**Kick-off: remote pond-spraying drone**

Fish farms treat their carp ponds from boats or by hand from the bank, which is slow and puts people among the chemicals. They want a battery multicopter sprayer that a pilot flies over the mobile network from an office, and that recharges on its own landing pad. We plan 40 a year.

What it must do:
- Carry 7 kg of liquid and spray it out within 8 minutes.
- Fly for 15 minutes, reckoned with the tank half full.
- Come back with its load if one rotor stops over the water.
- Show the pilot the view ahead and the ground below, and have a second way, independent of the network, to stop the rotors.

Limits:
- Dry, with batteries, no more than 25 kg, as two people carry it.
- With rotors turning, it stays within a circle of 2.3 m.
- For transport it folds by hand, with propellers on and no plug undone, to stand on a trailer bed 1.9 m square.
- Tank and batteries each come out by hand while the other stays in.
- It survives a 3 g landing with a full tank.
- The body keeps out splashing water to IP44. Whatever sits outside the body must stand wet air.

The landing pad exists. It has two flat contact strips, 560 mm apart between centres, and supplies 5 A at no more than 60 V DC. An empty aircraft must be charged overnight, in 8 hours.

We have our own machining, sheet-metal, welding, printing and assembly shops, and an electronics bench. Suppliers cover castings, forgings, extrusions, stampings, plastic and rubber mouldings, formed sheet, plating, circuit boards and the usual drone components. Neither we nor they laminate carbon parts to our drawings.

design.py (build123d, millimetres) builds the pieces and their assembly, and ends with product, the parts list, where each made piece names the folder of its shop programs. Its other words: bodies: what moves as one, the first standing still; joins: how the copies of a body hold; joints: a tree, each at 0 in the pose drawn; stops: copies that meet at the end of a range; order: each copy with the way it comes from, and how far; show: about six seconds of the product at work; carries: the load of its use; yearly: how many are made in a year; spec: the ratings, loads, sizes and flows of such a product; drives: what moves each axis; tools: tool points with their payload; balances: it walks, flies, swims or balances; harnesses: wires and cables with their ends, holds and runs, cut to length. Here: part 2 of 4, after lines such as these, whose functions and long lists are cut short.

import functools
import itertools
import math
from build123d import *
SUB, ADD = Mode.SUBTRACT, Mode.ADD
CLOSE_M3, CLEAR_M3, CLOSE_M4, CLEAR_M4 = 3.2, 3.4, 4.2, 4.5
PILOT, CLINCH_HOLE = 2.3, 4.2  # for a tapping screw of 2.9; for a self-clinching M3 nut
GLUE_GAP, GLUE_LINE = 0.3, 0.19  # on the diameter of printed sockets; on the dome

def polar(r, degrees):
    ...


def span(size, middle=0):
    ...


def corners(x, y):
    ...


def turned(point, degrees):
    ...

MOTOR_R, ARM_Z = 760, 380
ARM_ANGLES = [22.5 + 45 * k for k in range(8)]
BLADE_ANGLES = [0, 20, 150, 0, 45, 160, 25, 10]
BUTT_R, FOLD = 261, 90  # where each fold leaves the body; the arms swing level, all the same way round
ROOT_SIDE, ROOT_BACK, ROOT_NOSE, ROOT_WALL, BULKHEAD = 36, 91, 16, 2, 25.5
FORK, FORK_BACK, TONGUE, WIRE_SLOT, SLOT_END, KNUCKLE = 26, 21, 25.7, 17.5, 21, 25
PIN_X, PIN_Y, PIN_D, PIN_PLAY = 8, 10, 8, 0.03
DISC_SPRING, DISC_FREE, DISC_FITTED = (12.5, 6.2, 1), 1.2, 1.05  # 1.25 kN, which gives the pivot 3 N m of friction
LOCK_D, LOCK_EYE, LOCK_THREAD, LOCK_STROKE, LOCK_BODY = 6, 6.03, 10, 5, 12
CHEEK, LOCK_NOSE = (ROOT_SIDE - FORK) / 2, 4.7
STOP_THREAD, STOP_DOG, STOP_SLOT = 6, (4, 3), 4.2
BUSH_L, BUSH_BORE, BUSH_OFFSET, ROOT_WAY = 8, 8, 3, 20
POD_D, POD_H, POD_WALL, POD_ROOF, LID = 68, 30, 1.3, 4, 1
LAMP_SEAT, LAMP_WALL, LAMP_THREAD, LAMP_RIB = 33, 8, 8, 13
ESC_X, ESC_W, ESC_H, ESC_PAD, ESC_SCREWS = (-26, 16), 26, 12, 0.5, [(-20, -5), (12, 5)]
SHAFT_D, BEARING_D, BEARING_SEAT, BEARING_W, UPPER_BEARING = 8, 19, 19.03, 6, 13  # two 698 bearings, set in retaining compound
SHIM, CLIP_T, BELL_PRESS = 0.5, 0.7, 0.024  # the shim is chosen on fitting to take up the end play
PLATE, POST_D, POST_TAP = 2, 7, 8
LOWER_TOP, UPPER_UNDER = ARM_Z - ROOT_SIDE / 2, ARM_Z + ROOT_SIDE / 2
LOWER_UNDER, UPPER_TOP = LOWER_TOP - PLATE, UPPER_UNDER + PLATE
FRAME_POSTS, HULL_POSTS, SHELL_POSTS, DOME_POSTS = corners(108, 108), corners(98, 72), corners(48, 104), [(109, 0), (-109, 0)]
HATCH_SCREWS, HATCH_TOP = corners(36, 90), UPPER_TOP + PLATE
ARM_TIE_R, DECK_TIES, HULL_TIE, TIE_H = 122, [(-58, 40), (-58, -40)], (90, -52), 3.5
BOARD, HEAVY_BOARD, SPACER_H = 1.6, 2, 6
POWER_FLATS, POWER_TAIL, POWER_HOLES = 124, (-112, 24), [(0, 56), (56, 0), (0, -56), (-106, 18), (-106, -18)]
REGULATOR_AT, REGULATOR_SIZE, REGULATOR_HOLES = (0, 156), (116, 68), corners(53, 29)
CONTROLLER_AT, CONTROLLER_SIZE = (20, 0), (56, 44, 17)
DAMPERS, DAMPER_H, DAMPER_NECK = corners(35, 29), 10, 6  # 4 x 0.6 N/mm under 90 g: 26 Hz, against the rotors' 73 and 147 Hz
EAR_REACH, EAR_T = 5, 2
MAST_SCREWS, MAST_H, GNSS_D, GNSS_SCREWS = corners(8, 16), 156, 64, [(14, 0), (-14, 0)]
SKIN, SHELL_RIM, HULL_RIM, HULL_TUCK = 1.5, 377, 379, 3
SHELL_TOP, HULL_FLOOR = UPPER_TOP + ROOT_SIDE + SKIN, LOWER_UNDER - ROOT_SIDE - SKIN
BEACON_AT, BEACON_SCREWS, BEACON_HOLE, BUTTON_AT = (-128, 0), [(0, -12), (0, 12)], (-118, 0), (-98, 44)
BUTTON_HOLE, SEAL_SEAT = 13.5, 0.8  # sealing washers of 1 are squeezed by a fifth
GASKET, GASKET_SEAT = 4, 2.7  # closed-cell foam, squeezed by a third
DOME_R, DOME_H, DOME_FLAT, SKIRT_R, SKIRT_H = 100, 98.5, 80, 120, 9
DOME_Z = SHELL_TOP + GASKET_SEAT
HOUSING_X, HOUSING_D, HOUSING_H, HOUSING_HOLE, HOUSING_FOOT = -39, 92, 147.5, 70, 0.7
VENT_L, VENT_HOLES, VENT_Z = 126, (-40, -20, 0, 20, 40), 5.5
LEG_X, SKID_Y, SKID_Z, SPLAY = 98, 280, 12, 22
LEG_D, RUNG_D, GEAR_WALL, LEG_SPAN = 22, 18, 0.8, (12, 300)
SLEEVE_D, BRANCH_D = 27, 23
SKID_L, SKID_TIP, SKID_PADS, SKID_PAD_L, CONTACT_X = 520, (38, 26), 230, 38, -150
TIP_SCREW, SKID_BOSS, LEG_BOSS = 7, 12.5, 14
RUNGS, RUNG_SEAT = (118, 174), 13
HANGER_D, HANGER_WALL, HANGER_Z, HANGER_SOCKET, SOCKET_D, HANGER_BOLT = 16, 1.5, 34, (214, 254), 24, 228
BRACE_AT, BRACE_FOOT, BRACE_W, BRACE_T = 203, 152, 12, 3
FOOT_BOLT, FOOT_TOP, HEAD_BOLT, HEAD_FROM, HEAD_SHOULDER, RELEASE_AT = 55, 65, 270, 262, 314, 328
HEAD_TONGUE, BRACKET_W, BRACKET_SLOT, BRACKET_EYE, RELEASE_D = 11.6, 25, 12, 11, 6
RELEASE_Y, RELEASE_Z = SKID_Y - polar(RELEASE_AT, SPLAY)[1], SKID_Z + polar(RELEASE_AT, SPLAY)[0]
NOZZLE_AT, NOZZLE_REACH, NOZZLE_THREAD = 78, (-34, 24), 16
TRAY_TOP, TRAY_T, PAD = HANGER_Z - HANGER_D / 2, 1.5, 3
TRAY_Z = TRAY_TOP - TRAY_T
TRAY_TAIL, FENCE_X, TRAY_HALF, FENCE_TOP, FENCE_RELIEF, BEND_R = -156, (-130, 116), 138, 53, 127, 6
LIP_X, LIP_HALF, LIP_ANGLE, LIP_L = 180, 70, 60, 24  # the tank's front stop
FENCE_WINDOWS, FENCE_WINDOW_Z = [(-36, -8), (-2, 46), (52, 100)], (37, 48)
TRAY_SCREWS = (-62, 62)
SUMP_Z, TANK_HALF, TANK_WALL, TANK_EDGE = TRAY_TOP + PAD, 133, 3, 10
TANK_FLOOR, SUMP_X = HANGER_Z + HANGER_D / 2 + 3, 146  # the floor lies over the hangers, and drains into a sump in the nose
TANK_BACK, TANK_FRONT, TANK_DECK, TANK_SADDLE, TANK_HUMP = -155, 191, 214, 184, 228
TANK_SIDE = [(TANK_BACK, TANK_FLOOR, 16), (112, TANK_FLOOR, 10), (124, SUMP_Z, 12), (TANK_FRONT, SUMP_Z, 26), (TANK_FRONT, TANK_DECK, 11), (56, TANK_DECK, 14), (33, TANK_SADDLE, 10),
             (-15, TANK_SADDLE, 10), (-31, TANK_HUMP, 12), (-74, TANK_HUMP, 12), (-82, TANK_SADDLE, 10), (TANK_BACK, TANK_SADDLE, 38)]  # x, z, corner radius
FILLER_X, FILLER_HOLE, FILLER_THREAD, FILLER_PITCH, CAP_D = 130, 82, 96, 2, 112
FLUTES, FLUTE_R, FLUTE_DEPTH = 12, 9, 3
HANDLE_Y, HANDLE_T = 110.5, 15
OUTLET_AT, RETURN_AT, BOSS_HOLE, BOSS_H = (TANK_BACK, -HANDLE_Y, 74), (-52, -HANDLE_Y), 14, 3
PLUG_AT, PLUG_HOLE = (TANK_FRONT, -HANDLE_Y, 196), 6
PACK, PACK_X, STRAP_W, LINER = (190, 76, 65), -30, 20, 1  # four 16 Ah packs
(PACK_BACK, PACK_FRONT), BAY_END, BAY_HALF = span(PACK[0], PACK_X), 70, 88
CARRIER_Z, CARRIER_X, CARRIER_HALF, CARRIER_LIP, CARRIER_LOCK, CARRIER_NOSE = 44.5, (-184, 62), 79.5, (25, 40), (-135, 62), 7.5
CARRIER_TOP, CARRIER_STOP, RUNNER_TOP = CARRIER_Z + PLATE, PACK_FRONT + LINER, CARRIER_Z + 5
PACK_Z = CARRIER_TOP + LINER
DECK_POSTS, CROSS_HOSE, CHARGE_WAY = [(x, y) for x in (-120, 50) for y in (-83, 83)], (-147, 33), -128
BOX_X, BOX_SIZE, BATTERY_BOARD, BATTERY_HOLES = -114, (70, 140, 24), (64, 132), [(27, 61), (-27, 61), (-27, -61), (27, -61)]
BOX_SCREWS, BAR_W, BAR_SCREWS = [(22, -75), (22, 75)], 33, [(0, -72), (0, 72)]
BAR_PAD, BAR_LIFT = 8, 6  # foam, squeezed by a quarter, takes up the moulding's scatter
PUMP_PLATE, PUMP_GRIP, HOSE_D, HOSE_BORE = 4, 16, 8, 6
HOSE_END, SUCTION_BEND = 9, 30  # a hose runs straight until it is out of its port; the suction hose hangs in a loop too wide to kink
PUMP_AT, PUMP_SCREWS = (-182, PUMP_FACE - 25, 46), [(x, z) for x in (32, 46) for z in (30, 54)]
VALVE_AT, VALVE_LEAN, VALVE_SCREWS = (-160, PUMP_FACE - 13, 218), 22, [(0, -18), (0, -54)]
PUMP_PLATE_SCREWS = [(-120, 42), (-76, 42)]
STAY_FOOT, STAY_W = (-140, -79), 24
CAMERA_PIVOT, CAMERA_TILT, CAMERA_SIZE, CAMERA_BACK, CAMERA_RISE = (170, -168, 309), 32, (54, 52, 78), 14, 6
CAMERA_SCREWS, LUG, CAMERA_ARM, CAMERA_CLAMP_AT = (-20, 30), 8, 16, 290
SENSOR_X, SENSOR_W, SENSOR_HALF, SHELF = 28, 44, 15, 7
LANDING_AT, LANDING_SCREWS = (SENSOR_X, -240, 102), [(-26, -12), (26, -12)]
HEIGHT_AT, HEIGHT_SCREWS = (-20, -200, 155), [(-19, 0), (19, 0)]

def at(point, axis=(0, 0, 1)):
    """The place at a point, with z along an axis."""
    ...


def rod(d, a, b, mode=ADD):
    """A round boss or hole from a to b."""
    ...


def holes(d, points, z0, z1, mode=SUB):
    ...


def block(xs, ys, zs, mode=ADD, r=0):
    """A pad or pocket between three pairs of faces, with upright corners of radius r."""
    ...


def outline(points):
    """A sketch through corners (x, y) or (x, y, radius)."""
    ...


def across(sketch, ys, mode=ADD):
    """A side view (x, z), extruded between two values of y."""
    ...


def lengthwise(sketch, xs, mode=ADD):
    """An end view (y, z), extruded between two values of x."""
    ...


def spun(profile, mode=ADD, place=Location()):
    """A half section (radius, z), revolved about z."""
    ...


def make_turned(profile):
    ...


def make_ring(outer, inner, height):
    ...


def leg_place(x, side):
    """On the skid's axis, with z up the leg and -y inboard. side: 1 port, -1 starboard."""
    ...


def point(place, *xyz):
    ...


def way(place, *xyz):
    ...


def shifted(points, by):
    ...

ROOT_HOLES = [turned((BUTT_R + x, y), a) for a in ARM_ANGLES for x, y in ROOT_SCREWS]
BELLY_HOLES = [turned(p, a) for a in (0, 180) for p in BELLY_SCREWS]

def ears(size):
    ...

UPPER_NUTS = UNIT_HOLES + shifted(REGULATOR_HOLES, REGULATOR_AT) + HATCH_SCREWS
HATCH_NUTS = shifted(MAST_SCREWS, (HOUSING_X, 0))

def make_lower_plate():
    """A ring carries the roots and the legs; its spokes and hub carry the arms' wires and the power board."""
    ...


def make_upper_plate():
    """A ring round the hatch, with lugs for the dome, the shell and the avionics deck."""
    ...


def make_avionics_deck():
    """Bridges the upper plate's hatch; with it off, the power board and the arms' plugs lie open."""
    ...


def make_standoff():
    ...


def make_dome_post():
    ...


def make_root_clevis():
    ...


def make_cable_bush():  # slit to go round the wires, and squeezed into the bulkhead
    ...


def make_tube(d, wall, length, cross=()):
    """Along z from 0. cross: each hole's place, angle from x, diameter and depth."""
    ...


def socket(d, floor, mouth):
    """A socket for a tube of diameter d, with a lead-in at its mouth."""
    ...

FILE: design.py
def make_rung_tee():
    low, high = RUNGS[0] - 24, BRACE_AT + 9
    with BuildPart() as tee:
        spun([(0, low), (SLEEVE_D / 2 - 0.6, low), (SLEEVE_D / 2, low + 3), (SLEEVE_D / 2, high - 3), (SLEEVE_D / 2 - 0.6, high), (0, high)], place=Rot(0, 0, 180))
        for z in RUNGS:
            rod(BRANCH_D, (0, 0, z), (30, 0, z))
            socket(RUNG_D, (RUNG_SEAT, 0, z), (30, 0, z))
        rod(10, (-LEG_BOSS, 0, BRACE_AT), (LEG_BOSS, 0, BRACE_AT))
        rod(CLOSE_M4, (-LEG_BOSS, 0, BRACE_AT), (LEG_BOSS, 0, BRACE_AT), SUB)
        socket(LEG_D, (0, 0, high), (0, 0, low))
    return tee.part


def make_skid_tee():
    """Leg, skid and hanger are each held by a cross bolt, so that a bent or broken one is changed in the field."""
    level = lambda x, y, z: point(Rot(-SPLAY, 0, 0), x, y - SKID_Y, z - SKID_Z)
    mouth, floor = (level(0, y, HANGER_Z) for y in HANGER_SOCKET)
    with BuildPart() as tee:
        rod(BRANCH_D, (-30, 0, 0), (30, 0, 0))
        spun([(0, 0), (9, 0), (SLEEVE_D / 2, 9), (SLEEVE_D / 2, FOOT_TOP), (0, FOOT_TOP)])
        across(outline([(-28, 8), (28, 8), (12, 30), (-12, 30)]), span(5))
        rod(SOCKET_D, mouth, level(0, SKID_Y - 10, HANGER_Z))
        bolts = [((0, -LEG_BOSS, FOOT_BOLT), (0, LEG_BOSS, FOOT_BOLT), CLOSE_M4), (*(level(x, HANGER_BOLT, HANGER_Z) for x in span(2 * LEG_BOSS)), CLOSE_M4),
                 (*(level(0, y, SKID_Z) for y in span(2 * SKID_BOSS, SKID_Y)), CLOSE_M3)]
        for a, b, d in bolts:
            rod(d + 5, a, b)
            rod(d, a, b, SUB)
        rod(9.5, level(0, SKID_Y - SKID_BOSS, SKID_Z), level(0, SKID_Y - 30, SKID_Z), SUB)  # room for the nut
        socket(LEG_D, (0, 0, LEG_SPAN[0]), (0, 0, FOOT_TOP))
        socket(HANGER_D, floor, mouth)
        for s in (-1, 1):
            socket(RUNG_D, (0, 0, 0), (s * 30, 0, 0))
    return tee.part


def make_skid_tip():
    """From the end of the skid, along +x."""
    x, z = SKID_TIP
    with BuildPart() as tip:
        across(outline([(1, -9), (16, -9, 6), (x + 4, z - 2, 5), (x - 5, z + 7, 5), (1, 9)]), span(11))
        spun([(0, -25), (7, -25), (RUNG_D / 2 - GEAR_WALL - GLUE_GAP / 2, -24), (RUNG_D / 2 - GEAR_WALL - GLUE_GAP / 2, 0), (10.5, 0), (10.5, 3), (5, 10), (0, 10)], place=Rot(0, 90, 0))
        rod(11, (20, -9, 11), (20, 9, 11), SUB)
        rod(6, (x - 6, -9, z - 2), (x - 6, 9, z - 2), SUB)
        holes(PILOT, [(-TIP_SCREW, 0)], -3, RUNG_D)
    return tip.part


HANGER_L = 2 * HANGER_SOCKET[1]
HANGER_HOLES = [(z, angle, d, HANGER_D + 2) for y, angle, d in ((HANGER_BOLT, 180, CLOSE_M4), (BRACE_FOOT, 180, CLOSE_M4), (TRAY_SCREWS[1], 90, CLOSE_M3)) for z in span(2 * y, HANGER_L / 2)]
BRACE_RISE = Vector(point(leg_place(0, 1), 0, 0, BRACE_AT)) - Vector(0, BRACE_FOOT, HANGER_Z)
BRACE_HOLES = [(0, 0), (round(BRACE_RISE.length, 1), 0)]


def make_hanger():
    return make_tube(HANGER_D, HANGER_WALL, HANGER_L, HANGER_HOLES)


def make_knee_brace():  # makes a triangle of leg and hanger, against the sway
    with BuildPart() as brace:
        with BuildSketch():
            SlotCenterPoint((BRACE_HOLES[1][0] / 2, 0), (0, 0), BRACE_W)
        extrude(amount=BRACE_T)
        holes(CLOSE_M4, BRACE_HOLES, 0, BRACE_T)
    return brace.part


CONTACT_RING = 2 * SKID_Z, 21, 30
SLEEVE_PROFILE = [(11, 0), (11, 3), (10.47, 3), (10.47, 35.5), (10.1, 36)]


def make_contact_sleeve():
    return make_turned([(RUNG_D / 2 + 0.1, 0), *SLEEVE_PROFILE, (RUNG_D / 2 + 0.1, 36)])


def make_charging_ring():
    return make_ring(*CONTACT_RING)


def clamp_cuts(d, z, height, place=Location()):
    rod(d + 0.1, point(place, 0, 0, z - 40), point(place, 0, 0, z + 40), SUB)
    add(place * Solid.make_box(1.5, d / 2 + 13, height + 2, Plane((-0.75, -d / 2 - 13, z - height / 2 - 1))), mode=SUB)
    rod(CLEAR_M3, point(place, -7, -d / 2 - 7, z), point(place, 7, -d / 2 - 7, z), SUB)


def collar(d, z, height):
    """A collar round a leg, with its ears toward -y; the screw runs along x."""
    with BuildPart() as ring:
        rod(d + 7, (0, 0, z - height / 2), (0, 0, z + height / 2))
        block(span(14), (-d / 2 - 12, 0), span(height, z), r=2)
    return ring.part


NOZZLE_Y, NOZZLE_Z = point(leg_place(0, 1), 0, 0, NOZZLE_AT)[1:]
NOZZLE_SHELF = NOZZLE_Z - 8


def make_nozzle_clamp(side):
    place = leg_place(-LEG_X, side) * Rot(0, 0, 180)
    x, y = -LEG_X + NOZZLE_REACH[0], side * (NOZZLE_Y - NOZZLE_REACH[1])
    with BuildPart() as clamp:
        add(place * collar(LEG_D, NOZZLE_AT, 18))
        with BuildSketch(Plane.XY.offset(NOZZLE_SHELF)):
            SlotCenterPoint(((x - LEG_X - 8) / 2, (y + side * (NOZZLE_Y - 6)) / 2), (x, y), NOZZLE_THREAD + 10)
        extrude(amount=SHELF)
        holes(NOZZLE_THREAD + 0.4, [(x, y)], NOZZLE_SHELF, NOZZLE_SHELF + SHELF)
        clamp_cuts(LEG_D, NOZZLE_AT, 18, place)
    return clamp.part


def make_port_nozzle_clamp():
    return make_nozzle_clamp(1)


def make_starboard_nozzle_clamp():
    return make_nozzle_clamp(-1)


# ---------------------------------------------------------------- cradle and tank

TRAY_HOLES = [(x, y) for x in (-LEG_X, LEG_X) for y in TRAY_SCREWS]


def tray_floor(half, nose, *corner):
    """The floor's outline, with the fences' roots at y = half and the lip's at x = nose."""
    back, front = FENCE_X
    side = [(TRAY_TAIL, 100, 10), (back, 124), (back, half), (front, half), (front, 124), (LIP_X - 14, 124, 20), (LIP_X - 14, LIP_HALF, 4), (nose, LIP_HALF, *corner)]
    with BuildSketch() as floor:
        add(outline(side + [(p[0], -p[1], *p[2:]) for p in side[::-1]]))
        with Locations(corners(43, 37)):
            RectangleRounded(74, 62, 10, mode=SUB)
        with Locations(corners(43, 106)):
            RectangleRounded(74, 26, 10, mode=SUB)
        with Locations(corners(120, 37)):
            RectangleRounded(24, 62, 10, mode=SUB)
        with Locations(DECK_POSTS):
            Circle(CLEAR_M3 / 2, mode=SUB)
        with Locations(TRAY_HOLES):
            Circle(CLINCH_HOLE / 2, mode=SUB)
    return floor.sketch


def hanger_slot(x, foot, play):
    """An arch over a hanger (x, z), open down to foot."""
    with BuildSketch() as slot:
        with Locations((x, HANGER_Z)):
            Circle((HANGER_D + play) / 2)
            Rectangle(HANGER_D + play, HANGER_Z - foot, align=(Align.CENTER, Align.MAX))
    return slot.sketch


def fence_cuts(foot):
    with BuildSketch() as cuts:
        for a, b in FENCE_WINDOWS:
            with Locations(((a + b) / 2, sum(FENCE_WINDOW_Z) / 2)):
                RectangleRounded(b - a, FENCE_WINDOW_Z[1] - FENCE_WINDOW_Z[0], 3)
        with Locations(PUMP_PLATE_SCREWS):
            Circle(CLEAR_M4 / 2)
        add([hanger_slot(x, foot, 0.5) for x in (-LEG_X, LEG_X)])
    return cuts.sketch


def make_tray():
    """Hangs under the hangers, and guards packs, sump and cross hose from the ground."""
    root, nose = TRAY_HALF - TRAY_T - BEND_R - 1, LIP_X - BEND_R
    (tip, tip_inside), knee = shifted([turned((LIP_L, t), LIP_ANGLE) for t in (0, TRAY_T)], (LIP_X, TRAY_Z)), LIP_X - TRAY_T * math.tan(math.radians(LIP_ANGLE / 2))
    with BuildPart() as tray:
        extrude(Plane.XY.offset(TRAY_Z) * tray_floor(root, nose), TRAY_T)
        across(outline([(nose, TRAY_Z), (LIP_X, TRAY_Z, BEND_R + TRAY_T), tip, tip_inside, (knee, TRAY_TOP, BEND_R), (nose, TRAY_TOP)]), span(2 * LIP_HALF))
        for s in (-1, 1):
            lengthwise(outline([(s * root, TRAY_Z), (s * TRAY_HALF, TRAY_Z, BEND_R + TRAY_T), (s * TRAY_HALF, FENCE_TOP), (s * (TRAY_HALF - TRAY_T), FENCE_TOP),
                                (s * (TRAY_HALF - TRAY_T), TRAY_TOP, BEND_R), (s * root, TRAY_TOP)]), FENCE_X)
            across(fence_cuts(0), sorted((s * FENCE_RELIEF, s * TRAY_HALF)), SUB)
    return tray.part


def make_tray_pad():  # under the sump
    with BuildPart() as pad:
        block(span(24), span(200), (0, PAD), r=4)
    return pad.part


def make_runner(side):  # sits on both hangers; the tank lies on its saddles, and the pack carrier slides in its groove
    ys = lambda a, b: sorted((side * a, side * b))
    back, front, outer, lip, groove = PACK_BACK - 2, CARRIER_X[1], BAY_HALF - 1, PACK[1] + 0.8, (CARRIER_Z, CARRIER_TOP + 0.5)
    (hose_x, hose_z), web = CROSS_HOSE, ys(outer - 8, outer)
    with BuildPart() as runner:
        across(outline([(hose_x - 7, TRAY_TOP), (LEG_X, TRAY_TOP), (LEG_X, CARRIER_Z), (back, CARRIER_Z), (back - 8, hose_z + 7), (hose_x - 7, hose_z + 7, 6)]), web)
        block((back, front), ys(lip - 5, outer), (CARRIER_Z - 3, CARRIER_Z))
        block((back, front), ys(lip, outer), (CARRIER_Z, RUNNER_TOP))
        block((front, BAY_END - 0.7), ys(lip, outer - 4), (CARRIER_Z - 6, RUNNER_TOP + 12))  # stops the carrier forward and the tank aft
        across(outline([(back, groove[0] - 1), (back + 3, groove[0]), (front, groove[0]), (front, groove[1]), (back + 3, groove[1]), (back, groove[1] + 1)]), ys(0, CARRIER_HALF + 0.5), SUB)
        for x in (-64, -22, 20):
            across(outline([(*p, 4) for p in shifted(corners(18, 4.5), (x, HANGER_Z))]), web, SUB)
        if side > 0:
            block((CARRIER_LOCK[0] - 7, -LEG_X), (CARRIER_LOCK[1] - 7, outer), (hose_z - 2, CARRIER_TOP - CARRIER_NOSE - 0.5), r=4)
            holes(LOCK_D + 0.3, [CARRIER_LOCK], TRAY_TOP, CARRIER_Z)
        for x in (-LEG_X, LEG_X):
            across(outline([(x - 11, HANGER_Z), (x + 11, HANGER_Z), (x + 11, TANK_FLOOR, 6), (x - 11, TANK_FLOOR, 6)]), ys(CARRIER_HALF + 0.5, TANK_HALF - TANK_EDGE))
            across(Pos(0, -GLUE_GAP / 2) * hanger_slot(x, 0, GLUE_GAP), ys(0, TANK_HALF), SUB)
        rod(HOSE_D + 1, (hose_x, web[0], hose_z), (hose_x, web[1], hose_z), SUB)
        holes(CLEAR_M3, DECK_POSTS, TRAY_TOP, RUNNER_TOP)
    return runner.part


def make_port_runner():
    return make_runner(1)


def make_starboard_runner():
    return make_runner(-1)


def carrier_windows():
    with BuildSketch() as windows:
        with Locations(shifted(corners(43, PACK[1] / 2), (PACK_X, 0))):
            RectangleRounded(68, 48, 10)
    return windows.sketch


def carrier_plan(nose, *corner):
    tail, front = CARRIER_X
    side = [(tail, 54, 10), (CARRIER_LOCK[0] - 10, CARRIER_HALF - 5, 10), (PACK_BACK, CARRIER_HALF, 10), (front, CARRIER_HALF, 2), (front, CARRIER_LIP[0]), (nose, CARRIER_LIP[0], *corner)]
    with BuildSketch() as plan:
        add(outline(side + [(p[0], -p[1], *p[2:]) for p in side[::-1]]))
        with Locations((tail + 22, 0)):  # hand hold
            SlotOverall(86, 24, rotation=90, mode=SUB)
        add(carrier_windows(), mode=SUB)
        with Locations([(PACK_BACK - 2, y) for y in span(PACK[1])]):
            SlotOverall(STRAP_W + 6, 4, rotation=90, mode=SUB)
        with Locations(CARRIER_LOCK):
            Circle(LOCK_THREAD / 2 + 0.15, mode=SUB)
    return plan.sketch


def make_pack_carrier():  # the four packs are strapped to it on the bench, and are charged and changed as one
    root, front, top = CARRIER_STOP - PLATE - 1, CARRIER_STOP + PLATE, CARRIER_TOP + CARRIER_LIP[1]
    with BuildPart() as carrier:
        extrude(Plane.XY.offset(CARRIER_Z) * carrier_plan(root), PLATE)
        across(outline([(root, CARRIER_Z), (front, CARRIER_Z, 2 * PLATE), (front, top), (CARRIER_STOP, top), (CARRIER_STOP, CARRIER_TOP, PLATE), (root, CARRIER_TOP)]), span(2 * CARRIER_LIP[0]))
        fillet(carrier.edges().filter_by(Axis.X).group_by(Axis.Z)[-1], 6)
    return carrier.part


def make_carrier_liner():  # keeps the packs' soft skins off the metal
    with BuildPart() as liner:
        block(span(PACK[0] - 6, PACK_X), span(2 * PACK[1] - 6), (0, LINER), r=4)
        extrude(carrier_windows(), LINER, mode=SUB)
    return liner.part


def make_stop_liner():
    with BuildPart() as liner:
        block(span(CARRIER_LIP[1] - 4), span(2 * CARRIER_LIP[0]), (0, LINER), r=6)
    return liner.part


DECK_NUTS = shifted(BATTERY_HOLES + BOX_SCREWS, (BOX_X, 0)) + BAR_SCREWS + [STAY_FOOT]


def make_bar_pad():
    with BuildPart() as pad:
        block(span(24), span(22), (0, BAR_PAD), r=4)
    return pad.part


def make_tank_bar():  # holds the tank down by its saddle and back by its humps; with it off, the tank lifts over the lip and slides out forward
    with BuildPart() as bar:
        with BuildSketch():
            RectangleRounded(BAR_W, 2 * (TANK_HALF - TANK_EDGE), 4)
            SlotOverall(116, 15, rotation=90, mode=SUB)
            with Locations(BAR_SCREWS):
                Circle(CLEAR_M3 / 2, mode=SUB)
        extrude(amount=PLATE)
    return bar.part


def make_battery_deck():
    side = [(BOX_X - BOX_SIZE[0] / 2, BAY_HALF - 1, 6), (56, BAY_HALF - 1, 5)]
    with BuildPart() as deck:
        with BuildSketch():
            add(outline(side + [(x, -y, r) for x, y, r in side[::-1]]))
            with Locations((-40, -38), (-40, 38)):
                RectangleRounded(56, 62, 10, mode=SUB)
            with Locations((20, -34), (20, 34)):
                RectangleRounded(44, 54, 10, mode=SUB)
            with Locations((BOX_X, -36), (BOX_X, 36)):
                RectangleRounded(40, 32, 10, mode=SUB)
            with Locations(DECK_POSTS):
                Circle(CLEAR_M3 / 2, mode=SUB)
            with Locations([(CHARGE_WAY, y) for y in span(2 * BAY_HALF)]):  # the charging leads pass here
                SlotOverall(15, 5, rotation=90, mode=SUB)
        extrude(amount=PLATE)
        holes(CLINCH_HOLE, DECK_NUTS, 0, PLATE)
    return deck.part


def make_junction_cover():
    x, y, z = BOX_SIZE
    with BuildPart() as cover:
        block(span(x), span(y), (0, z), r=4)
        fillet(cover.edges().group_by(Axis.Z)[-1], 2.5)
        for sx, sy in BOX_SCREWS:
            block(span(12, sx), span(14, sy - math.copysign(2, sy)), (0, 2.5), r=3)
        block(span(x - 2 * SKIN), span(y - 2 * SKIN), (0, z - SKIN), SUB, r=2.5)
        block((-x, 0), span(110), (0, z - 2.6), SUB)  # pack plugs
        block((0, x), span(92), (0, z - 2.6), SUB)  # feed and charging plugs
        holes(CLEAR_M3, BOX_SCREWS, 0, 3)
    return cover.part


@functools.cache
def tank_body(wall=0):
    with BuildSketch() as side:
        add(outline(TANK_SIDE))
        if wall:
            offset(amount=-wall)
    with BuildPart() as tank:
        across(side.sketch, span(2 * (TANK_HALF - wall)))
        fillet(tank.edges().filter_by(lambda e: abs(e.center().Y) > TANK_HALF - wall - 0.1), TANK_EDGE - wall)
        block((-300, BAY_END + wall), span(2 * (BAY_HALF + wall)), (0, 300), SUB, r=6 + wall)
        fillet(tank.edges(Select.NEW), TANK_EDGE - wall)
    return tank.part


def make_tank():
    with BuildPart() as tank:
        add(tank_body())
        add(tank_body(TANK_WALL), mode=SUB)
        holes(FILLER_HOLE, [(FILLER_X, 0)], TANK_DECK - 6, TANK_DECK + 1)
        holes(BOSS_HOLE, [RETURN_AT], TANK_HUMP - 6, TANK_HUMP + 1)
        for d, (x, y, z) in ((BOSS_HOLE, OUTLET_AT), (PLUG_HOLE, PLUG_AT)):
            rod(d, (x - 6, y, z), (x + 6, y, z), SUB)
    return tank.part


def handle_side():
    (x0, z0, _), (x1, z1, _) = TANK_SIDE[7:9]
    slope = lambda z: (x0 + (x1 - x0) * (z - z0) / (z1 - z0), z)
    return outline([slope(205), (-10, TANK_DECK, 8), (75, TANK_DECK), (75, 231, 8), (slope(220)[0], 231, 4), slope(220)])


def make_tank_handle():
    with BuildPart() as handle:
        extrude(handle_side(), HANDLE_T)
    return handle.part


NECK_TOP = 13.5
NECK_PROFILE = [(FILLER_HOLE / 2 - 0.7, -3), (FILLER_HOLE / 2 - 0.1, -2.4), (FILLER_HOLE / 2 - 0.1, 0), (49.5, 0), (49.5, 2), (FILLER_THREAD / 2 - 1.5, 2), (FILLER_THREAD / 2 - 1.5, 6),
                (FILLER_THREAD / 2, 6), (FILLER_THREAD / 2, NECK_TOP - 1.4), (FILLER_THREAD / 2 - 1.4, NECK_TOP)]
NECK_BORE, NECK_LAND = 76, 3
NECK_INSIDE = [(NECK_PROFILE[-1][0] - NECK_LAND, NECK_TOP), (NECK_BORE / 2, NECK_TOP - 6)]


def make_filler_neck():
    return make_turned([(NECK_BORE / 2, -3), *NECK_PROFILE, *NECK_INSIDE])


CAP_RIM, CAP_TOP, FLUTE_FOOT = 3, 19, 7.5
CAP_ROOF, FLUTE_AT = NECK_TOP + GASKET_SEAT, CAP_D / 2 + FLUTE_R - FLUTE_DEPTH


def make_filler_cap():
    r, t = CAP_D / 2, FILLER_THREAD / 2
    with BuildPart() as cap:
        spun([(t + 0.5, CAP_RIM), (r, CAP_RIM), (r, CAP_TOP - 2), (r - 2, CAP_TOP), (0.75, CAP_TOP), (0.75, CAP_ROOF), (t + 0.3, CAP_ROOF), (t + 0.3, CAP_ROOF - GASKET), (t, CAP_ROOF - GASKET), (t, CAP_RIM + 0.5)])
        with BuildSketch(Plane.XY.offset(FLUTE_FOOT)):
            with PolarLocations(FLUTE_AT, FLUTES):
                Circle(FLUTE_R)
        extrude(amount=CAP_TOP, mode=SUB)
    return cap.part


def make_cap_seal():  # closed-cell foam; the neck's narrow land squeezes it by a third with 85 N, or 3 N m on the cap
    return make_ring(FILLER_THREAD + 0.6, NECK_BORE + 6, GASKET)


PLUG_PROFILE = [(PLUG_HOLE / 2 - 0.5, -4), (PLUG_HOLE / 2 - 0.05, -3.5), (PLUG_HOLE / 2 - 0.05, 0), (6, 0), (6, 12)]


def make_vent_plug():  # spin-welded into the hole that the mould's vent leaves
    return make_turned([(0, -4), *PLUG_PROFILE, (0, PLUG_PROFILE[-1][1])])


BOSS_PROFILE = [(BOSS_HOLE / 2 - 0.5, -4), (BOSS_HOLE / 2 - 0.05, -3.5), (BOSS_HOLE / 2 - 0.05, 0), (10, 0), (10, BOSS_H)]


def make_tank_boss():  # tapped M10 x 1 for a push-in fitting
    return make_turned([(5, -4), *BOSS_PROFILE, (5, BOSS_H)])


VALVE = Pos(VALVE_AT) * Rot(0, VALVE_LEAN, 0)
PUMP_HOLES = [(PUMP_AT[0] + x, PUMP_AT[2] + z) for x, z in PUMP_SCREWS]
STAY_HOLE, VALVE_HOLE = (point(VALVE, x, 0, z)[::2] for x, z in VALVE_SCREWS)
PUMP_TAPPED = [*PUMP_PLATE_SCREWS, *PUMP_HOLES, VALVE_HOLE]


def make_pump_bracket():
    with BuildPart() as bracket:
        with BuildSketch():
            add(outline([(-130, 32, 4), (-66, 32, 4), (-66, 54, 4), (-100, 54, 6), (-100, 126, 14), (-160, 126, 6), (-172, 146, 10), (-148, 210, 6), (-172, 220, 6), (-204, 140, 10), (-204, 58, 8), (-138, 58, 8)]))
            add(hanger_slot(-LEG_X, 0, 2), mode=SUB)
            with Locations((-117, 96)):
                RectangleRounded(18, 44, 6, mode=SUB)
            with Locations((-180, 94)):
                RectangleRounded(28, 50, 8, mode=SUB)
        extrude(amount=PUMP_PLATE)
        holes(4, PUMP_TAPPED, 0, PUMP_PLATE)
        holes(CLEAR_M4, [STAY_HOLE], 0, PUMP_PLATE)
    return bracket.part


STAY_TOP = TANK_SADDLE + 24


def stay_plan(end, *corner):
    (x, y), (a, b) = STAY_FOOT, span(STAY_W, STAY_HOLE[0])
    with BuildSketch() as plan:
        add(outline([(x + 7, y + 7, 5), (x - 7, y + 7, 5), (a, 14 - TRAY_HALF, 8), (a, end, *corner), (b, end, *corner), (b, 12 - TRAY_HALF, 8), (x + 7, y - 4, 5)]))
        with Locations(STAY_FOOT):
            Circle(CLEAR_M3 / 2, mode=SUB)
    return plan.sketch


def make_pump_stay():  # ties the top of the pump bracket to the battery deck
    (x, z), y, root, top = STAY_HOLE, -TRAY_HALF, 3 * PLATE - TRAY_HALF, TANK_SADDLE + PLATE
    with BuildPart() as stay:
        extrude(Plane.XY.offset(TANK_SADDLE) * stay_plan(root), PLATE)
        lengthwise(outline([(root, TANK_SADDLE), (y, TANK_SADDLE, 2 * PLATE), (y, STAY_TOP), (y + PLATE, STAY_TOP), (y + PLATE, top, PLATE), (root, top)]), span(STAY_W, x))
        fillet(stay.edges().filter_by(Axis.Y).group_by(Axis.Z)[-1], 4)
        rod(CLEAR_M4, (x, y, z), (x, root, z), SUB)
    return stay.part


# ---------------------------------------------------------------- camera and sensor mounts

CAMERA = Pos(CAMERA_PIVOT) * Rot(0, CAMERA_TILT, 0)
CAMERA_CLAMP = leg_place(LEG_X, -1) * Rot(0, 0, 180)
CRADLE_BACK = CAMERA_BACK - 5


def make_camera_bracket():
    x, y, z = CAMERA_PIVOT
    e = CRADLE_BACK
    with BuildPart() as bracket:
        add(CAMERA_CLAMP * collar(SLEEVE_D, CAMERA_CLAMP_AT, 20))
        across(outline([(LEG_X + 8, 272), (127, 272, 6), (138, z - e, 4), (x + e, z - e, e), (x + e, z + e), (122, z + e, 6), (117, 291), (LEG_X + 8, 291)]), (y - 0.5 - CAMERA_ARM, y - 0.5))
        clamp_cuts(SLEEVE_D, CAMERA_CLAMP_AT, 20, CAMERA_CLAMP)
        for d, dx in ((5.3, 0), (8, -19), (8, -34)):
            rod(d, (x + dx, y - 20, z), (x + dx, y, z), SUB)
    return bracket.part


def make_camera_cradle():
    """About the tilt axis, with the camera level."""
    with BuildPart() as cradle:
        across(outline([(-8.5, -8.5, 8), (CAMERA_BACK, -8.5), (CAMERA_BACK, 8.5), (-8.5, 8.5, 8)]), (0.5, 0.5 + LUG))
        lengthwise(outline([(y, z, 5) for y, z in ((-11, CAMERA_SCREWS[0] - 6), (11, CAMERA_SCREWS[0] - 6), (11, CAMERA_SCREWS[1] + 6), (-11, CAMERA_SCREWS[1] + 6))]), (CRADLE_BACK, CAMERA_BACK))
        rod(5.3, (0, 0, 0), (0, 20, 0), SUB)
        with BuildSketch(Plane.XZ.offset(-LUG - 0.5)):  # traps an M5 nut
            RegularPolygon(4.1, 6, major_radius=False)
        extrude(amount=3, mode=SUB)
        for z in CAMERA_SCREWS:
            rod(CLEAR_M3, (CRADLE_BACK, 5, z), (CAMERA_BACK, 5, z), SUB)
    return cradle.part


LADDER = leg_place(SENSOR_X, -1)
SENSOR_MID = sum(RUNGS) / 2
SENSOR_BOLTS = (RUNGS[0] + 14, RUNGS[1] - 14)


def sensor_saddle(side):
    """One half of a clamp on both rungs: 1 outboard, -1 inboard."""
    with BuildPart() as saddle:
        lengthwise(outline([(s * SENSOR_HALF, v, 9) for s, v in ((1, RUNGS[0] - 13), (1, RUNGS[1] + 12), (-1, RUNGS[1] + 12), (-1, RUNGS[0] - 13))]), span(SENSOR_W))
        block(span(SENSOR_W), sorted((side * 0.75, -side * SENSOR_HALF)), (0, LEG_SPAN[1]), SUB)
        for v in RUNGS:
            rod(RUNG_D, (-SENSOR_W, 0, v), (SENSOR_W, 0, v), SUB)
        for u in (-13, 13):
            block(span(12, u), span(2 * SENSOR_HALF), span(28, SENSOR_MID), SUB)
        for v in SENSOR_BOLTS:
            rod(CLEAR_M4, (0, -20, v), (0, 20, v), SUB)
    return LADDER * saddle.part


def make_sensor_mount():
    x, y, z = LANDING_AT
    with BuildPart() as mount:
        add(sensor_saddle(1))
        block(span(62, x), span(40, y), (z, z + SHELF), r=5)
        block(span(SENSOR_W - 2, x), (y - 10, y), (z, z + 10))
        holes(CLEAR_M3, shifted(LANDING_SCREWS, LANDING_AT), z, z + SHELF)
    return mount.part


def make_sensor_clamp():
    x, y, z = HEIGHT_AT
    with BuildPart() as clamp:
        add(sensor_saddle(-1))
        split(bisect_by=Plane.XY.offset(LANDING_AT[2] + SHELF + 1), keep=Keep.TOP)
        block((x - 25, SENSOR_X - SENSOR_W / 2 + 2.5), (y - 16, y + 9), (z, z + SHELF), r=2)
        holes(CLEAR_M3, shifted(HEIGHT_SCREWS, HEIGHT_AT), z, z + SHELF)
    return clamp.part


# ---------------------------------------------------------------- bought parts

BUTTON_HEADS, CAP_HEADS, NUTS = {3: (5.7, 1.65, 2), 4: (7.6, 2.2, 2.5)}, {3: (5.5, 3, 2.5), 4: (7, 4, 3)}, {3: (5.5, 2.4, 4), 4: (7, 3.2, 5), 5: (8, 4.7, 6.2), 6: (10, 5.2, 7), 8: (13, 4, 4), 10: (16, 5, 5), 16: (22, 5, 5)}
SHOULDER_HEADS = {6: (10, 4.5, 3, 5), 8: (13, 5.5, 4, 6)}  # ISO 7379: head, its height, key, thread


def make_screw(d, length, button=True):
    head, high, key = (BUTTON_HEADS if button else CAP_HEADS)[round(d)]
    crown = [(head / 2, 0.15 * high), (0.43 * head, 0.5 * high), (0.24 * head, high)] if button else [(head / 2, 0.9 * high), (0.45 * head, high)]
    with BuildPart() as screw:
        spun([(0, -length), (0.38 * d, -length), (d / 2, 0.12 * d - length), (d / 2, 0), (head / 2, 0), *crown, (0, high)])
        with BuildSketch(Plane.XY.offset(high)):
            RegularPolygon(key / 2, 6, major_radius=False)
        extrude(amount=-0.55 * high, mode=SUB)
    return screw.part


def make_countersunk_screw():
    return make_turned([(0, -8), (1.6, -8), (2, -7.6), (2, -2.48), (4.48, 0), (1.3, 0), (1.3, -1.5), (0, -1.5)])


def make_tapping_screw():
    return make_turned([(0, -9.5), (0.3, -9.5), (1.45, -7.2), (1.45, 0), (2.75, 0), (2.75, 1.4), (1.8, 2.4), (0, 2.4)])


def make_thumb_screw(d, length):
    return make_turned([(0, -length), (d / 2, -length), (d / 2, 0), (1.3 * d, 0), (1.3 * d, 3), (2 * d, 3), (2 * d, 7), (2 * d - 1, 8), (0, 8)])


def make_nut(d):
    flats, high, top = NUTS[d]
    with BuildPart() as nut:
        with BuildSketch():
            RegularPolygon(flats / 2, 6, major_radius=False)
        extrude(amount=high)
        rod(0.88 * flats, (0, 0, 0), (0, 0, top))
        holes(d, [(0, 0)], 0, top)
    return nut.part


def make_clip(groove, outside):
    with BuildPart() as clip:
        add(make_ring(outside, groove, CLIP_T))
        block((0, outside), span(0.8 * groove), (0, CLIP_T), SUB)
    return clip.part


def make_lock_body(nose):
    """An index plunger's body, from its seat; nose: the length of its thread."""
    with BuildPart() as body:
        with BuildSketch():
            RegularPolygon(6, 6, major_radius=False)
        extrude(amount=4)
        rod(11.5, (0, 0, 0), (0, 0, LOCK_BODY))
        rod(LOCK_THREAD, (0, 0, -nose), (0, 0, 0))
        holes(LOCK_D, [(0, 0)], -nose, LOCK_BODY)
        holes(LOCK_D + 2.1, [(0, 0)], 1, 3 + LOCK_STROKE)
    return body.part


def make_lock_pin(nose):
    """Its pin and lever. A spring in the body drives the pin home; drawn and turned, the lever rests in a notch."""
    r, tip, z = (LOCK_D - PIN_PLAY) / 2, 0.5 - nose - LOCK_STROKE, LOCK_BODY + 0.3
    with BuildPart() as pin:
        spun([(0, tip), (r - 0.5, tip), (r, tip + 0.5), (r, 1), (r + 1, 1), (r + 1, 3), (r, 3), (r, z), (5, z), (5, z + 3), (3, z + 5), (0, z + 5)])
        lengthwise(outline([(0, z), (6, z), (10, z + 2, 3), (25, z + 2, 2), (25, z + 7, 2), (7, z + 7, 8), (0, z + 3)]), span(5))
    return pin.part


def make_disc_spring():
    outer, inner, thick = DISC_SPRING
    return make_turned([(outer / 2, 0), (outer / 2, thick), (inner / 2, DISC_FITTED), (inner / 2, DISC_FITTED - thick)])


def make_stop_screw():
    (d, length), r = STOP_DOG, STOP_THREAD / 2
    with BuildPart() as screw:
        spun([(0, -CHEEK - length), (d / 2, -CHEEK - length), (d / 2, -CHEEK), (r - 0.6, -CHEEK), (r, 0.6 - CHEEK), (r, 0), (0, 0)])
        with BuildSketch():
            RegularPolygon(1.5, 6, major_radius=False)
        extrude(amount=-2, mode=SUB)
    return screw.part


def make_clinch_nut():
    return make_turned([(1.5, -0.9), (CLINCH_HOLE / 2, -0.9), (CLINCH_HOLE / 2, 0), (3.15, 0), (3.15, 1.5), (1.5, 1.5)])


def make_shoulder_screw(d, shoulder, thread_length):
    (head, high, key, size), r, end = SHOULDER_HEADS[d], (d - PIN_PLAY) / 2, shoulder + thread_length
    with BuildPart() as pin:
        spun([(0, -high), (head / 2 - 0.5, -high), (head / 2, 0.5 - high), (head / 2, 0), (r, 0), (r, shoulder), (size / 2, shoulder), (size / 2, end - 0.5), (size / 2 - 0.5, end), (0, end)])
        with BuildSketch(Plane.XY.offset(-high)):
            RegularPolygon(key / 2, 6, major_radius=False)
        extrude(amount=2.5, mode=SUB)
    return pin.part

def make_tie_mount():
    """The bundle lies along x; the tie passes under the bridge."""
    with BuildPart() as mount:
        block(span(12), span(12), (0, 1), r=1.5)
        block(span(7), span(5), (0, TIE_H))
        block(span(4), span(5), (1, 2.5), SUB)
    return mount.part


def make_grommet(d):
    r, hole = d / 2 - 2.5, d / 2
    return make_turned([(r, -2), (hole + 2, -2), (hole + 2, 0), (hole, 0), (hole, SKIN), (hole + 2, SKIN), (hole + 2, SKIN + 2), (r, SKIN + 2)])


def make_lamp():
    return make_turned([(0, -LAMP_WALL), (LAMP_THREAD / 2, -LAMP_WALL), (LAMP_THREAD / 2, 0), (7.5, 0), (7.5, 9, 6.5), (0, 9)])


def make_speed_controller():
    with BuildPart() as esc:
        block(ESC_X, span(ESC_W), (-ESC_H, 0), r=3)
        holes(CLOSE_M3, ESC_SCREWS, -ESC_H, 0)
    return esc.part


def make_thermal_pad():
    with BuildPart() as pad:
        block(ESC_X, span(ESC_W), (-ESC_PAD, 0), r=3)
        holes(4, ESC_SCREWS, -ESC_PAD, 0)
    return pad.part


def make_unit(size, with_ears=True, fins=0):
    """A cased electronic unit."""
    x, y, z = size
    with BuildPart() as unit:
        block(span(x), span(y), (0, z), r=3)
        chamfer(unit.edges().group_by(Axis.Z)[-1], 1)
        for k in range(fins):
            block(span(x), span(3, 6 * k - 3 * (fins - 1)), (z - 4, z), SUB)
        if with_ears:
            block(span(12), span(y + 4 * EAR_REACH), (0, EAR_T), r=3)
            holes(CLEAR_M3, ears(size), 0, EAR_T)
    return unit.part


def make_damper():
    """A hollow ball with a button at each end, which is pulled through its plate."""
    r, h = DAMPER_NECK / 2, DAMPER_H / 2
    outside = [(4.5, h - 1), (4.5, h), (r, h), (r, h + PLATE), (4.5, h + PLATE), (3.5, h + PLATE + 1.5)]
    half = [*outside, (1.5, h + PLATE + 1.5), (1.5, h - 1.5), (3.7, h - 1.5)]
    with BuildPart() as ball:
        spun([(7.5, 0, 4), *half, (6.3, 0, 3), *((x, -z) for x, z in half[::-1])], place=Pos(0, 0, h))
    return ball.part


def make_satellite_antenna():
    with BuildPart() as antenna:
        spun([(0, 0), (GNSS_D / 2, 0), (GNSS_D / 2, 17, 9), (0, 17)])
        holes(3, GNSS_SCREWS, 0, 6)
    return antenna.part


def make_lte_antenna():
    with BuildPart() as antenna:
        block((-0.5, 0), span(17), (0, 90))
    return antenna.part


def make_arming_button():
    r = BUTTON_HOLE / 2
    return make_turned([(0, -14), (r - 0.5, -14), (r - 0.15, -5), (r + 0.4, -SKIN), (r - 0.15, -SKIN), (r - 0.15, 0), (r + 2, 0), (r + 2, 2), (7, 4), (5, 4), (5, 6), (0, 6)])


def make_pack():
    with BuildPart() as pack:
        block(span(PACK[0]), span(PACK[1]), (0, PACK[2]))
        fillet(pack.edges(), 4)
    return pack.part


def make_strap():
    """Round two packs and the carrier, with its closure aft."""
    top, t = PACK_Z + 2 * PACK[2], 1.2
    with BuildPart() as strap:
        across(outline([(PACK_BACK - t, CARRIER_Z - t, 2), (PACK_FRONT + t, CARRIER_Z - t, 4 + t), (PACK_FRONT + t, top + t, 4 + t), (PACK_BACK - t, top + t, 4 + t)]), span(STRAP_W))
        across(outline([(PACK_BACK, CARRIER_Z, 0.4), (PACK_FRONT, CARRIER_Z, 4), (PACK_FRONT, top, 4), (PACK_BACK, top, 4)]), span(STRAP_W), SUB)
    return strap.part


def make_saddle_washer():
    """On the hanger's axis, which lies along y."""
    with BuildPart() as washer:
        rod(BRACE_W, (0, 0, 5.5), (0, 0, LEG_BOSS))
        rod(HANGER_D, (0, -BRACE_W, 0), (0, BRACE_W, 0), SUB)
        holes(CLOSE_M4, [(0, 0)], 0, LEG_BOSS)
    return washer.part


def push_in(floor, toward):
    """A push-in port, which grips 8 of hose."""
    tip = lambda n: Vector(floor) + Vector(toward) * n
    rod(13, tip(-9), tip(8))
    rod(HOSE_D, floor, tip(8), SUB)
    rod(5, tip(-7), floor, SUB)


def passage(d, *points):
    """Drillings that run a little past each other."""
    for a, b in itertools.pairwise(map(Vector, points)):
        past = (b - a).normalized()
        rod(d, a - past, b + past, SUB)


PUMP_IN, PUMP_OUT = ((-29, 0, 12), (0, 0, -1)), ((-29, 0, 42), (0, 0, 1))


def make_pump():
    with BuildPart() as pump:
        block(span(46), span(46), (10, 40), r=7)
        spun([(0, 0), (10, 0), (12, 10), (22, 10), (22, 84, 4), (8, 84), (8, 87), (0, 87)])
        block((0, 52), (25 - PUMP_GRIP, 25), (22, 70), r=2)
        for z in (18, 35):
            rod(12, (0, 0, z), (-29, 0, z))
        push_in(*PUMP_IN)
        push_in(*PUMP_OUT)
        passage(4.5, (-29, 0, 18), (-14, 0, 18), (-14, 0, 35), (-29, 0, 35))
        spun([(0, 26), (2.53, 26), (2.53, 29), (8, 29), (8, 38), (2.53, 38), (2.53, 45.9), (14.3, 45.9), (14.3, 76.1), (2.53, 76.1), (2.53, 87), (0, 87)], SUB)
        for x, z in PUMP_SCREWS:
            rod(CLEAR_M4, (x, 0, z), (x, 25, z), SUB)
    return pump.part


def make_pump_rotor():
    with BuildPart() as rotor:
        spun([(0, 26.5), (2.5, 26.5), (2.5, 46), (14, 46), (14, 76), (2.5, 76), (2.5, 86), (0, 86)])
        rod(12, (1.2, 0, 30), (1.2, 0, 37))  # the diaphragm's eccentric
    return rotor.part


VALVE_BACK = (-polar(1, VALVE_LEAN)[0], 0, -polar(1, VALVE_LEAN)[1])
VALVE_IN, VALVE_RETURN, VALVE_OUT = (tuple(9 * v for v in VALVE_BACK), VALVE_BACK), ((0, 0, 10), (0, 0, 1)), ((0, -14, -66), (0, -1, 0))


def make_spray_valve():
    with BuildPart() as valve:
        rod(16, (0, 0, -74), (0, 0, 8))
        block(span(20), (-4, 13), (-62, -12), r=2)
        rod(22, (-6, 0, -37), (-30, 0, -37))  # the coil
        rod(15, (-4, 0, -64), (-26, 0, -64))  # the cap of the relief's spring
        for port in (VALVE_IN, VALVE_RETURN, VALVE_OUT):
            push_in(*port)
        passage(4, (0, 0, 5), (0, 0, -6), (5.5, 1.5, -14), (5.5, 1.5, -58), (0, 0, -66), (0, -9, -66))
        rod(3.6, (0, 0, 0), VALVE_IN[0], SUB)
        for x, z in VALVE_SCREWS:
            rod(CLEAR_M4, (x, -10, z), (x, 13, z), SUB)
            rod(8.5, (x, -10, z), (x, 13 - PUMP_GRIP, z), SUB)
    return valve.part


ELBOW_PORT, STRAIGHT_PORT = ((10, 0, 10), (1, 0, 0)), ((0, 0, 9), (0, 0, 1))


BARB_L, BARB_BORE = 10, 4.5
ELBOW_BARB, STRAINER_BARB = ((0, 0, -8), (0, 0, -1)), ((0, -15, 7), (0, -1, 0))


def barb(root, toward):
    spun([(0, -3), (HOSE_BORE / 2, -3), (HOSE_BORE / 2, BARB_L - 4), (HOSE_BORE / 2 + 0.4, BARB_L - 4), (HOSE_BORE / 2 - 0.2, BARB_L), (0, BARB_L)], place=at(root, toward))
    rod(BARB_BORE, Vector(root) - Vector(toward) * 15, Vector(root) + Vector(toward) * BARB_L, SUB)


def make_fitting(port, tail=None):
    with BuildPart() as fitting:
        with BuildSketch():
            RegularPolygon(7, 6, major_radius=False)
        extrude(amount=3)
        rod(10, (0, 0, -6), (0, 0, 15))
        push_in(*port)
        if tail:
            barb(*tail)
        rod(5, (0, 0, -6), (0, 0, 12), SUB)
        rod(4.5, Vector(port[0]) - Vector(port[1]) * 10, port[0], SUB)
    return fitting.part


def make_strainer():
    with BuildPart() as strainer:
        spun([(0, 0), (14, 0), (14, 12, 1), (0, 12)])
        barb(*STRAINER_BARB)
        holes(18, [(0, 0)], 0, 10)
        block(span(28), span(12), (0, 2), SUB)
    return strainer.part


NOZZLE_TOP, NOZZLE_SIDE = ((0, 0, 2), (0, 0, 1)), ((0, -12, -16), (0, -polar(1, SPLAY)[0], -polar(1, SPLAY)[1]))


def make_nozzle(fed):
    """A flat-fan tip in a bulkhead body. The one that is fed from above has collet and O-ring inside its M16 stud, and passes the liquid on."""
    with BuildPart() as nozzle:
        spun([(0, -38), (4, -38), (5, -32), (10, -32), (10, -23), (8, -23), (8, -4), (11, -4), (11, 0), (NOZZLE_THREAD / 2, 0), (NOZZLE_THREAD / 2, 16), (0, 16)])
        push_in(*NOZZLE_SIDE)
        rod(5, (0, 0, -33), (0, 0, 8), SUB)
        rod(4.5, (0, 0, -11.2), NOZZLE_SIDE[0], SUB)
        rod(1.2, (0, 0, -38), (0, 0, -33), SUB)
        if fed:
            rod(13, (0, 0, 16), (0, 0, 19))  # the collet's release ring
            rod(HOSE_D, NOZZLE_TOP[0], (0, 0, 19), SUB)
    return nozzle.part


NOZZLES = [Pos(-LEG_X + NOZZLE_REACH[0], s * (NOZZLE_Y - NOZZLE_REACH[1]), NOZZLE_SHELF) * Rot(0, 0, 90 - 90 * s) for s in (1, -1)]
PUMP, STRAINER = Pos(PUMP_AT), Pos(SUMP_X, 0, SUMP_Z + TANK_WALL)
OUTLET_BOSS, RETURN_BOSS = Pos(OUTLET_AT) * Rot(0, -90, 0) * Rot(0, 0, 180), Pos(*RETURN_AT, TANK_HUMP)
ELBOW, STRAIGHT = OUTLET_BOSS * Pos(0, 0, BOSS_H), RETURN_BOSS * Pos(0, 0, BOSS_H)


def hose_along(path):
    with BuildPart() as hose:
        with BuildSketch(Plane(path @ 0, z_dir=path % 0)):
            Circle(HOSE_D / 2)
            Circle(HOSE_BORE / 2, mode=SUB)
        sweep(path=path)
    return hose.part


def make_hose(place_a, port_a, through, place_b, port_b, ends=(HOSE_END, HOSE_END)):
    a, b = Vector(point(place_a, *port_a[0])), Vector(point(place_b, *port_b[0]))
    u, v = Vector(way(place_a, *port_a[1])), Vector(way(place_b, *port_b[1]))
    with BuildLine() as path:
        Line(a, a + u * ends[0])
        Spline(a + u * ends[0], *through, b + v * ends[1], tangents=[u, -v])
        Line(b + v * ends[1], b)
    return hose_along(path.wire())


def make_bent_hose(points, radius):
    with BuildLine() as path:
        FilletPolyline(*points, radius=radius)
    return hose_along(path.wire())


def make_suction_hose():
    a, b = point(ELBOW, *ELBOW_PORT[0]), point(PUMP, *PUMP_IN[0])
    low = b[2] - HOSE_END - SUCTION_BEND
    return make_bent_hose([a, (*a[:2], low), (*b[:2], low), b], SUCTION_BEND)


def make_pickup_hose():  # lies inside the tank
    (x, y, z), end, floor = point(ELBOW, *ELBOW_BARB[0]), point(STRAINER, *STRAINER_BARB[0]), TANK_FLOOR + TANK_WALL + HOSE_D / 2 + 0.5
    return make_bent_hose([(x, y, z), (x + 30, y, z), (x + 110, y, floor), (SUMP_X, y, floor), (SUMP_X, end[1] - 24, end[2]), end], 35)


def make_cross_hose():  # runs over the tray
    port, out = Vector(point(NOZZLES[0], *NOZZLE_SIDE[0])), Vector(way(NOZZLES[0], *NOZZLE_SIDE[1]))
    half = [port, port + out * 22, Vector(CROSS_HOSE[0], TRAY_HALF, CROSS_HOSE[1])]
    return make_bent_hose([*half, *((p.X, -p.Y, p.Z) for p in half[::-1])], 40)


CAMERA_FRONT = CAMERA_BACK + CAMERA_SIZE[0]
LENS = Pos(CAMERA_FRONT, 5, CAMERA_RISE - 4) * Rot(0, 90, 0)


def make_camera():
    with BuildPart() as camera:
        block((CAMERA_BACK, CAMERA_FRONT), span(CAMERA_SIZE[1], 5), span(CAMERA_SIZE[2], CAMERA_RISE))
        fillet(camera.edges(), 5)
        spun([(0, 0), (20, 0), (18, 5), (0, 5)], place=LENS)
        for z in CAMERA_SCREWS:
            rod(3, (CAMERA_BACK, 5, z), (CAMERA_BACK + 6, 5, z), SUB)
    return camera.part


def make_camera_lens():
    return make_turned([(0, 5), (16, 5), (15, 10), (9, 12), (0, 12.5)])


def make_landing_camera():
    with BuildPart() as camera:
        block(span(62), span(40), (-16, 0), r=6)
        spun([(0, -16), (19, -16), (19, -23), (15, -23), (9, -40), (9, -45), (0, -45)], place=Pos(-6, 0, 0))
        holes(3, LANDING_SCREWS, -6, 0)
    return camera.part


def make_height_sensor():
    with BuildPart() as sensor:
        block(span(46), span(18), (-14, 0), r=5)
        holes(12, [(-8, 0), (8, 0)], -18, -14, ADD)
        holes(3, HEIGHT_SCREWS, -6, 0)
    return sensor.part


# ---------------------------------------------------------------- places

DOWN, QUARTERS = Rot(180, 0, 0), [Rot(0, 0, 90 * k) for k in range(4)]
ROOTS = [Rot(0, 0, a) * Pos(BUTT_R, 0, ARM_Z) for a in ARM_ANGLES]
PODS = [Rot(0, 0, a) * Pos(MOTOR_R, 0, ARM_Z) for a in ARM_ANGLES]
MOTORS = [pod * Pos(0, 0, POD_H / 2) for pod in PODS]
ROTORS = [motor * Rot(0, 0, b - a) for motor, a, b in zip(MOTORS, ARM_ANGLES, BLADE_ANGLES)]
LEGS = [leg_place(x, s) for x, s in corners(LEG_X, 1)]
LADDERS = [leg_place(0, s) for s in (1, -1)]
BRACKETS = [Pos(x, s * RELEASE_Y, RELEASE_Z) * Rot(0, 0, 90 - 90 * s) for x, s in corners(LEG_X, 1)]
RELEASES = [at((x + math.copysign(BRACKET_W / 2, x), s * RELEASE_Y, RELEASE_Z), (-x, 0, 0)) for x, s in corners(LEG_X, 1)]
SKIDS = [Pos(0, s * SKID_Y, SKID_Z) for s in (1, -1)]
HANGER_ENDS, BRACE_FEET = ([Pos(x, y, HANGER_Z) * Rot(0, 90, 0) for x, y in corners(LEG_X, y)] for y in (HANGER_BOLT, BRACE_FOOT))
BRACE_HEADS = [Pos(point(leg, 0, 0, BRACE_AT)) * Rot(0, 90, 0) for leg in LEGS]
BRACES = [Plane((x + LEG_BOSS, s * BRACE_FOOT, HANGER_Z), (0, s * BRACE_RISE.Y, BRACE_RISE.Z), (1, 0, 0)).location for x, s in corners(LEG_X, 1)]
SKID_BOLTS = [at((x, s * SKID_Y, SKID_Z), (0, s, 0)) for x, s in corners(LEG_X, 1)]
SKID_ENDS = [skid * Rot(0, 0, a) * Pos(SKID_L / 2, 0, 0) for skid in SKIDS for a in (0, 180)]
ALONG_X, ACROSS = Rot(0, 90, 0), Rot(90, 0, 0)
COLLARS = [leg_place(-LEG_X, s) * Rot(0, 0, 180) * Pos(0, -LEG_D / 2 - 7, NOZZLE_AT) * ALONG_X for s in (1, -1)] + [CAMERA_CLAMP * Pos(0, -SLEEVE_D / 2 - 7, CAMERA_CLAMP_AT) * ALONG_X]
DECK_TOP = TANK_SADDLE
POWER, REGULATOR, JUNCTION = Pos(0, 0, LOWER_TOP + SPACER_H), Pos(*REGULATOR_AT, UPPER_TOP + SPACER_H), Pos(BOX_X, 0, DECK_TOP + SPACER_H)
BOARDS = [(POWER, POWER_HOLES, HEAVY_BOARD), (REGULATOR, REGULATOR_HOLES, BOARD), (JUNCTION, BATTERY_HOLES, HEAVY_BOARD)]
BOARD_SEATS, BOARD_TOPS = ([place * Pos(x, y, top * thickness) for place, points, thickness in BOARDS for x, y in points] for top in (0, 1))
MAST, CONTROLLER = Pos(HOUSING_X, 0, HATCH_TOP), Pos(*CONTROLLER_AT, HATCH_TOP + DAMPER_H + PLATE)
BEACON, FILLER = Pos(*BEACON_AT, HULL_FLOOR), Pos(FILLER_X, 0, TANK_DECK)
TIE_MOUNTS = [*(Rot(0, 0, a) * Pos(ARM_TIE_R, 0, LOWER_TOP) for a in ARM_ANGLES), *(Pos(*p, HATCH_TOP) * Rot(0, 0, -90) for p in DECK_TIES), Pos(*HULL_TIE, HULL_FLOOR) * Rot(0, 0, -90) * DOWN]
VENT = Pos(0, DOME_FLAT, DOME_Z) * Rot(3, 0, 0) * Pos(0, GLUE_LINE, VENT_Z) * Rot(0, 0, 180) * ACROSS


def on(points, z, turn=Location()):
    return [Pos(x, y, z) * turn for x, y in points]


def each(places, piece, local=Location()):
    return [place * local * piece for place in places]


CLINCHED = {"Lower plate": on(POWER_HOLES, LOWER_UNDER, DOWN) + on(BELLY_HOLES, LOWER_TOP), "Upper plate": on(UPPER_NUTS, UPPER_UNDER, DOWN), "Avionics deck": on(HATCH_NUTS, UPPER_TOP, DOWN),
            "Tray": on(TRAY_HOLES, TRAY_Z, DOWN), "Battery deck": on(DECK_NUTS, DECK_TOP - PLATE, DOWN)}
CLINCH_NUTS = [(sheet, place) for sheet, places in CLINCHED.items() for place in places]

if __name__ == "__main__":
    m3x6, m3x8, m3x12, m3x30, m4x10, m4x20 = (make_screw(d, length) for d, length in ((3, 6), (3, 8), (3, 12), (3, 30), (4, 10), (4, 20)))
    m3x14, m3x16, m3x20, m4x35 = (make_screw(d, length, button=False) for d, length in ((3, 14), (3, 16), (3, 20), (4, 35)))
    standoff, lamp, m4_nut = make_standoff(), make_lamp(), make_nut(4)
    bearings = [motor * Pos(0, 0, z) for z in (UPPER_BEARING, 0) for motor in MOTORS]
    leg_bolts = [(leg, z, r) for z, r in ((FOOT_BOLT, LEG_BOSS), (HEAD_BOLT, SLEEVE_D / 2)) for leg in LEGS]
    assembly = Compound(children=[
        Pos(0, 0, LOWER_UNDER) * make_lower_plate(),  # Lower plate-1
        Pos(0, 0, UPPER_UNDER) * make_upper_plate(),  # Upper plate-1
        Pos(0, 0, UPPER_TOP) * make_avionics_deck(),  # Avionics deck-1
        *each(on(HATCH_SCREWS, HATCH_TOP), m3x6),  # Hatch screw
        *each([place for _, place in CLINCH_NUTS], make_clinch_nut()),  # Clinch nut
        *each(ROOTS, make_root_clevis()),  # Root clevis
        *each(ROOTS, make_cable_bush(), Pos(-FORK_BACK - BUSH_L, 0, 0) * ALONG_X),  # Cable bush
        *each(on(ROOT_HOLES, LOWER_UNDER, DOWN) + on(ROOT_HOLES, UPPER_TOP), m4x10),  # Root screw
        *each(on(FRAME_POSTS, LOWER_TOP) + on(HULL_POSTS, LOWER_UNDER - ROOT_SIDE) + on(SHELL_POSTS, UPPER_TOP), standoff),  # Standoff
        *each(on(DOME_POSTS, UPPER_TOP), make_dome_post()),  # Dome post
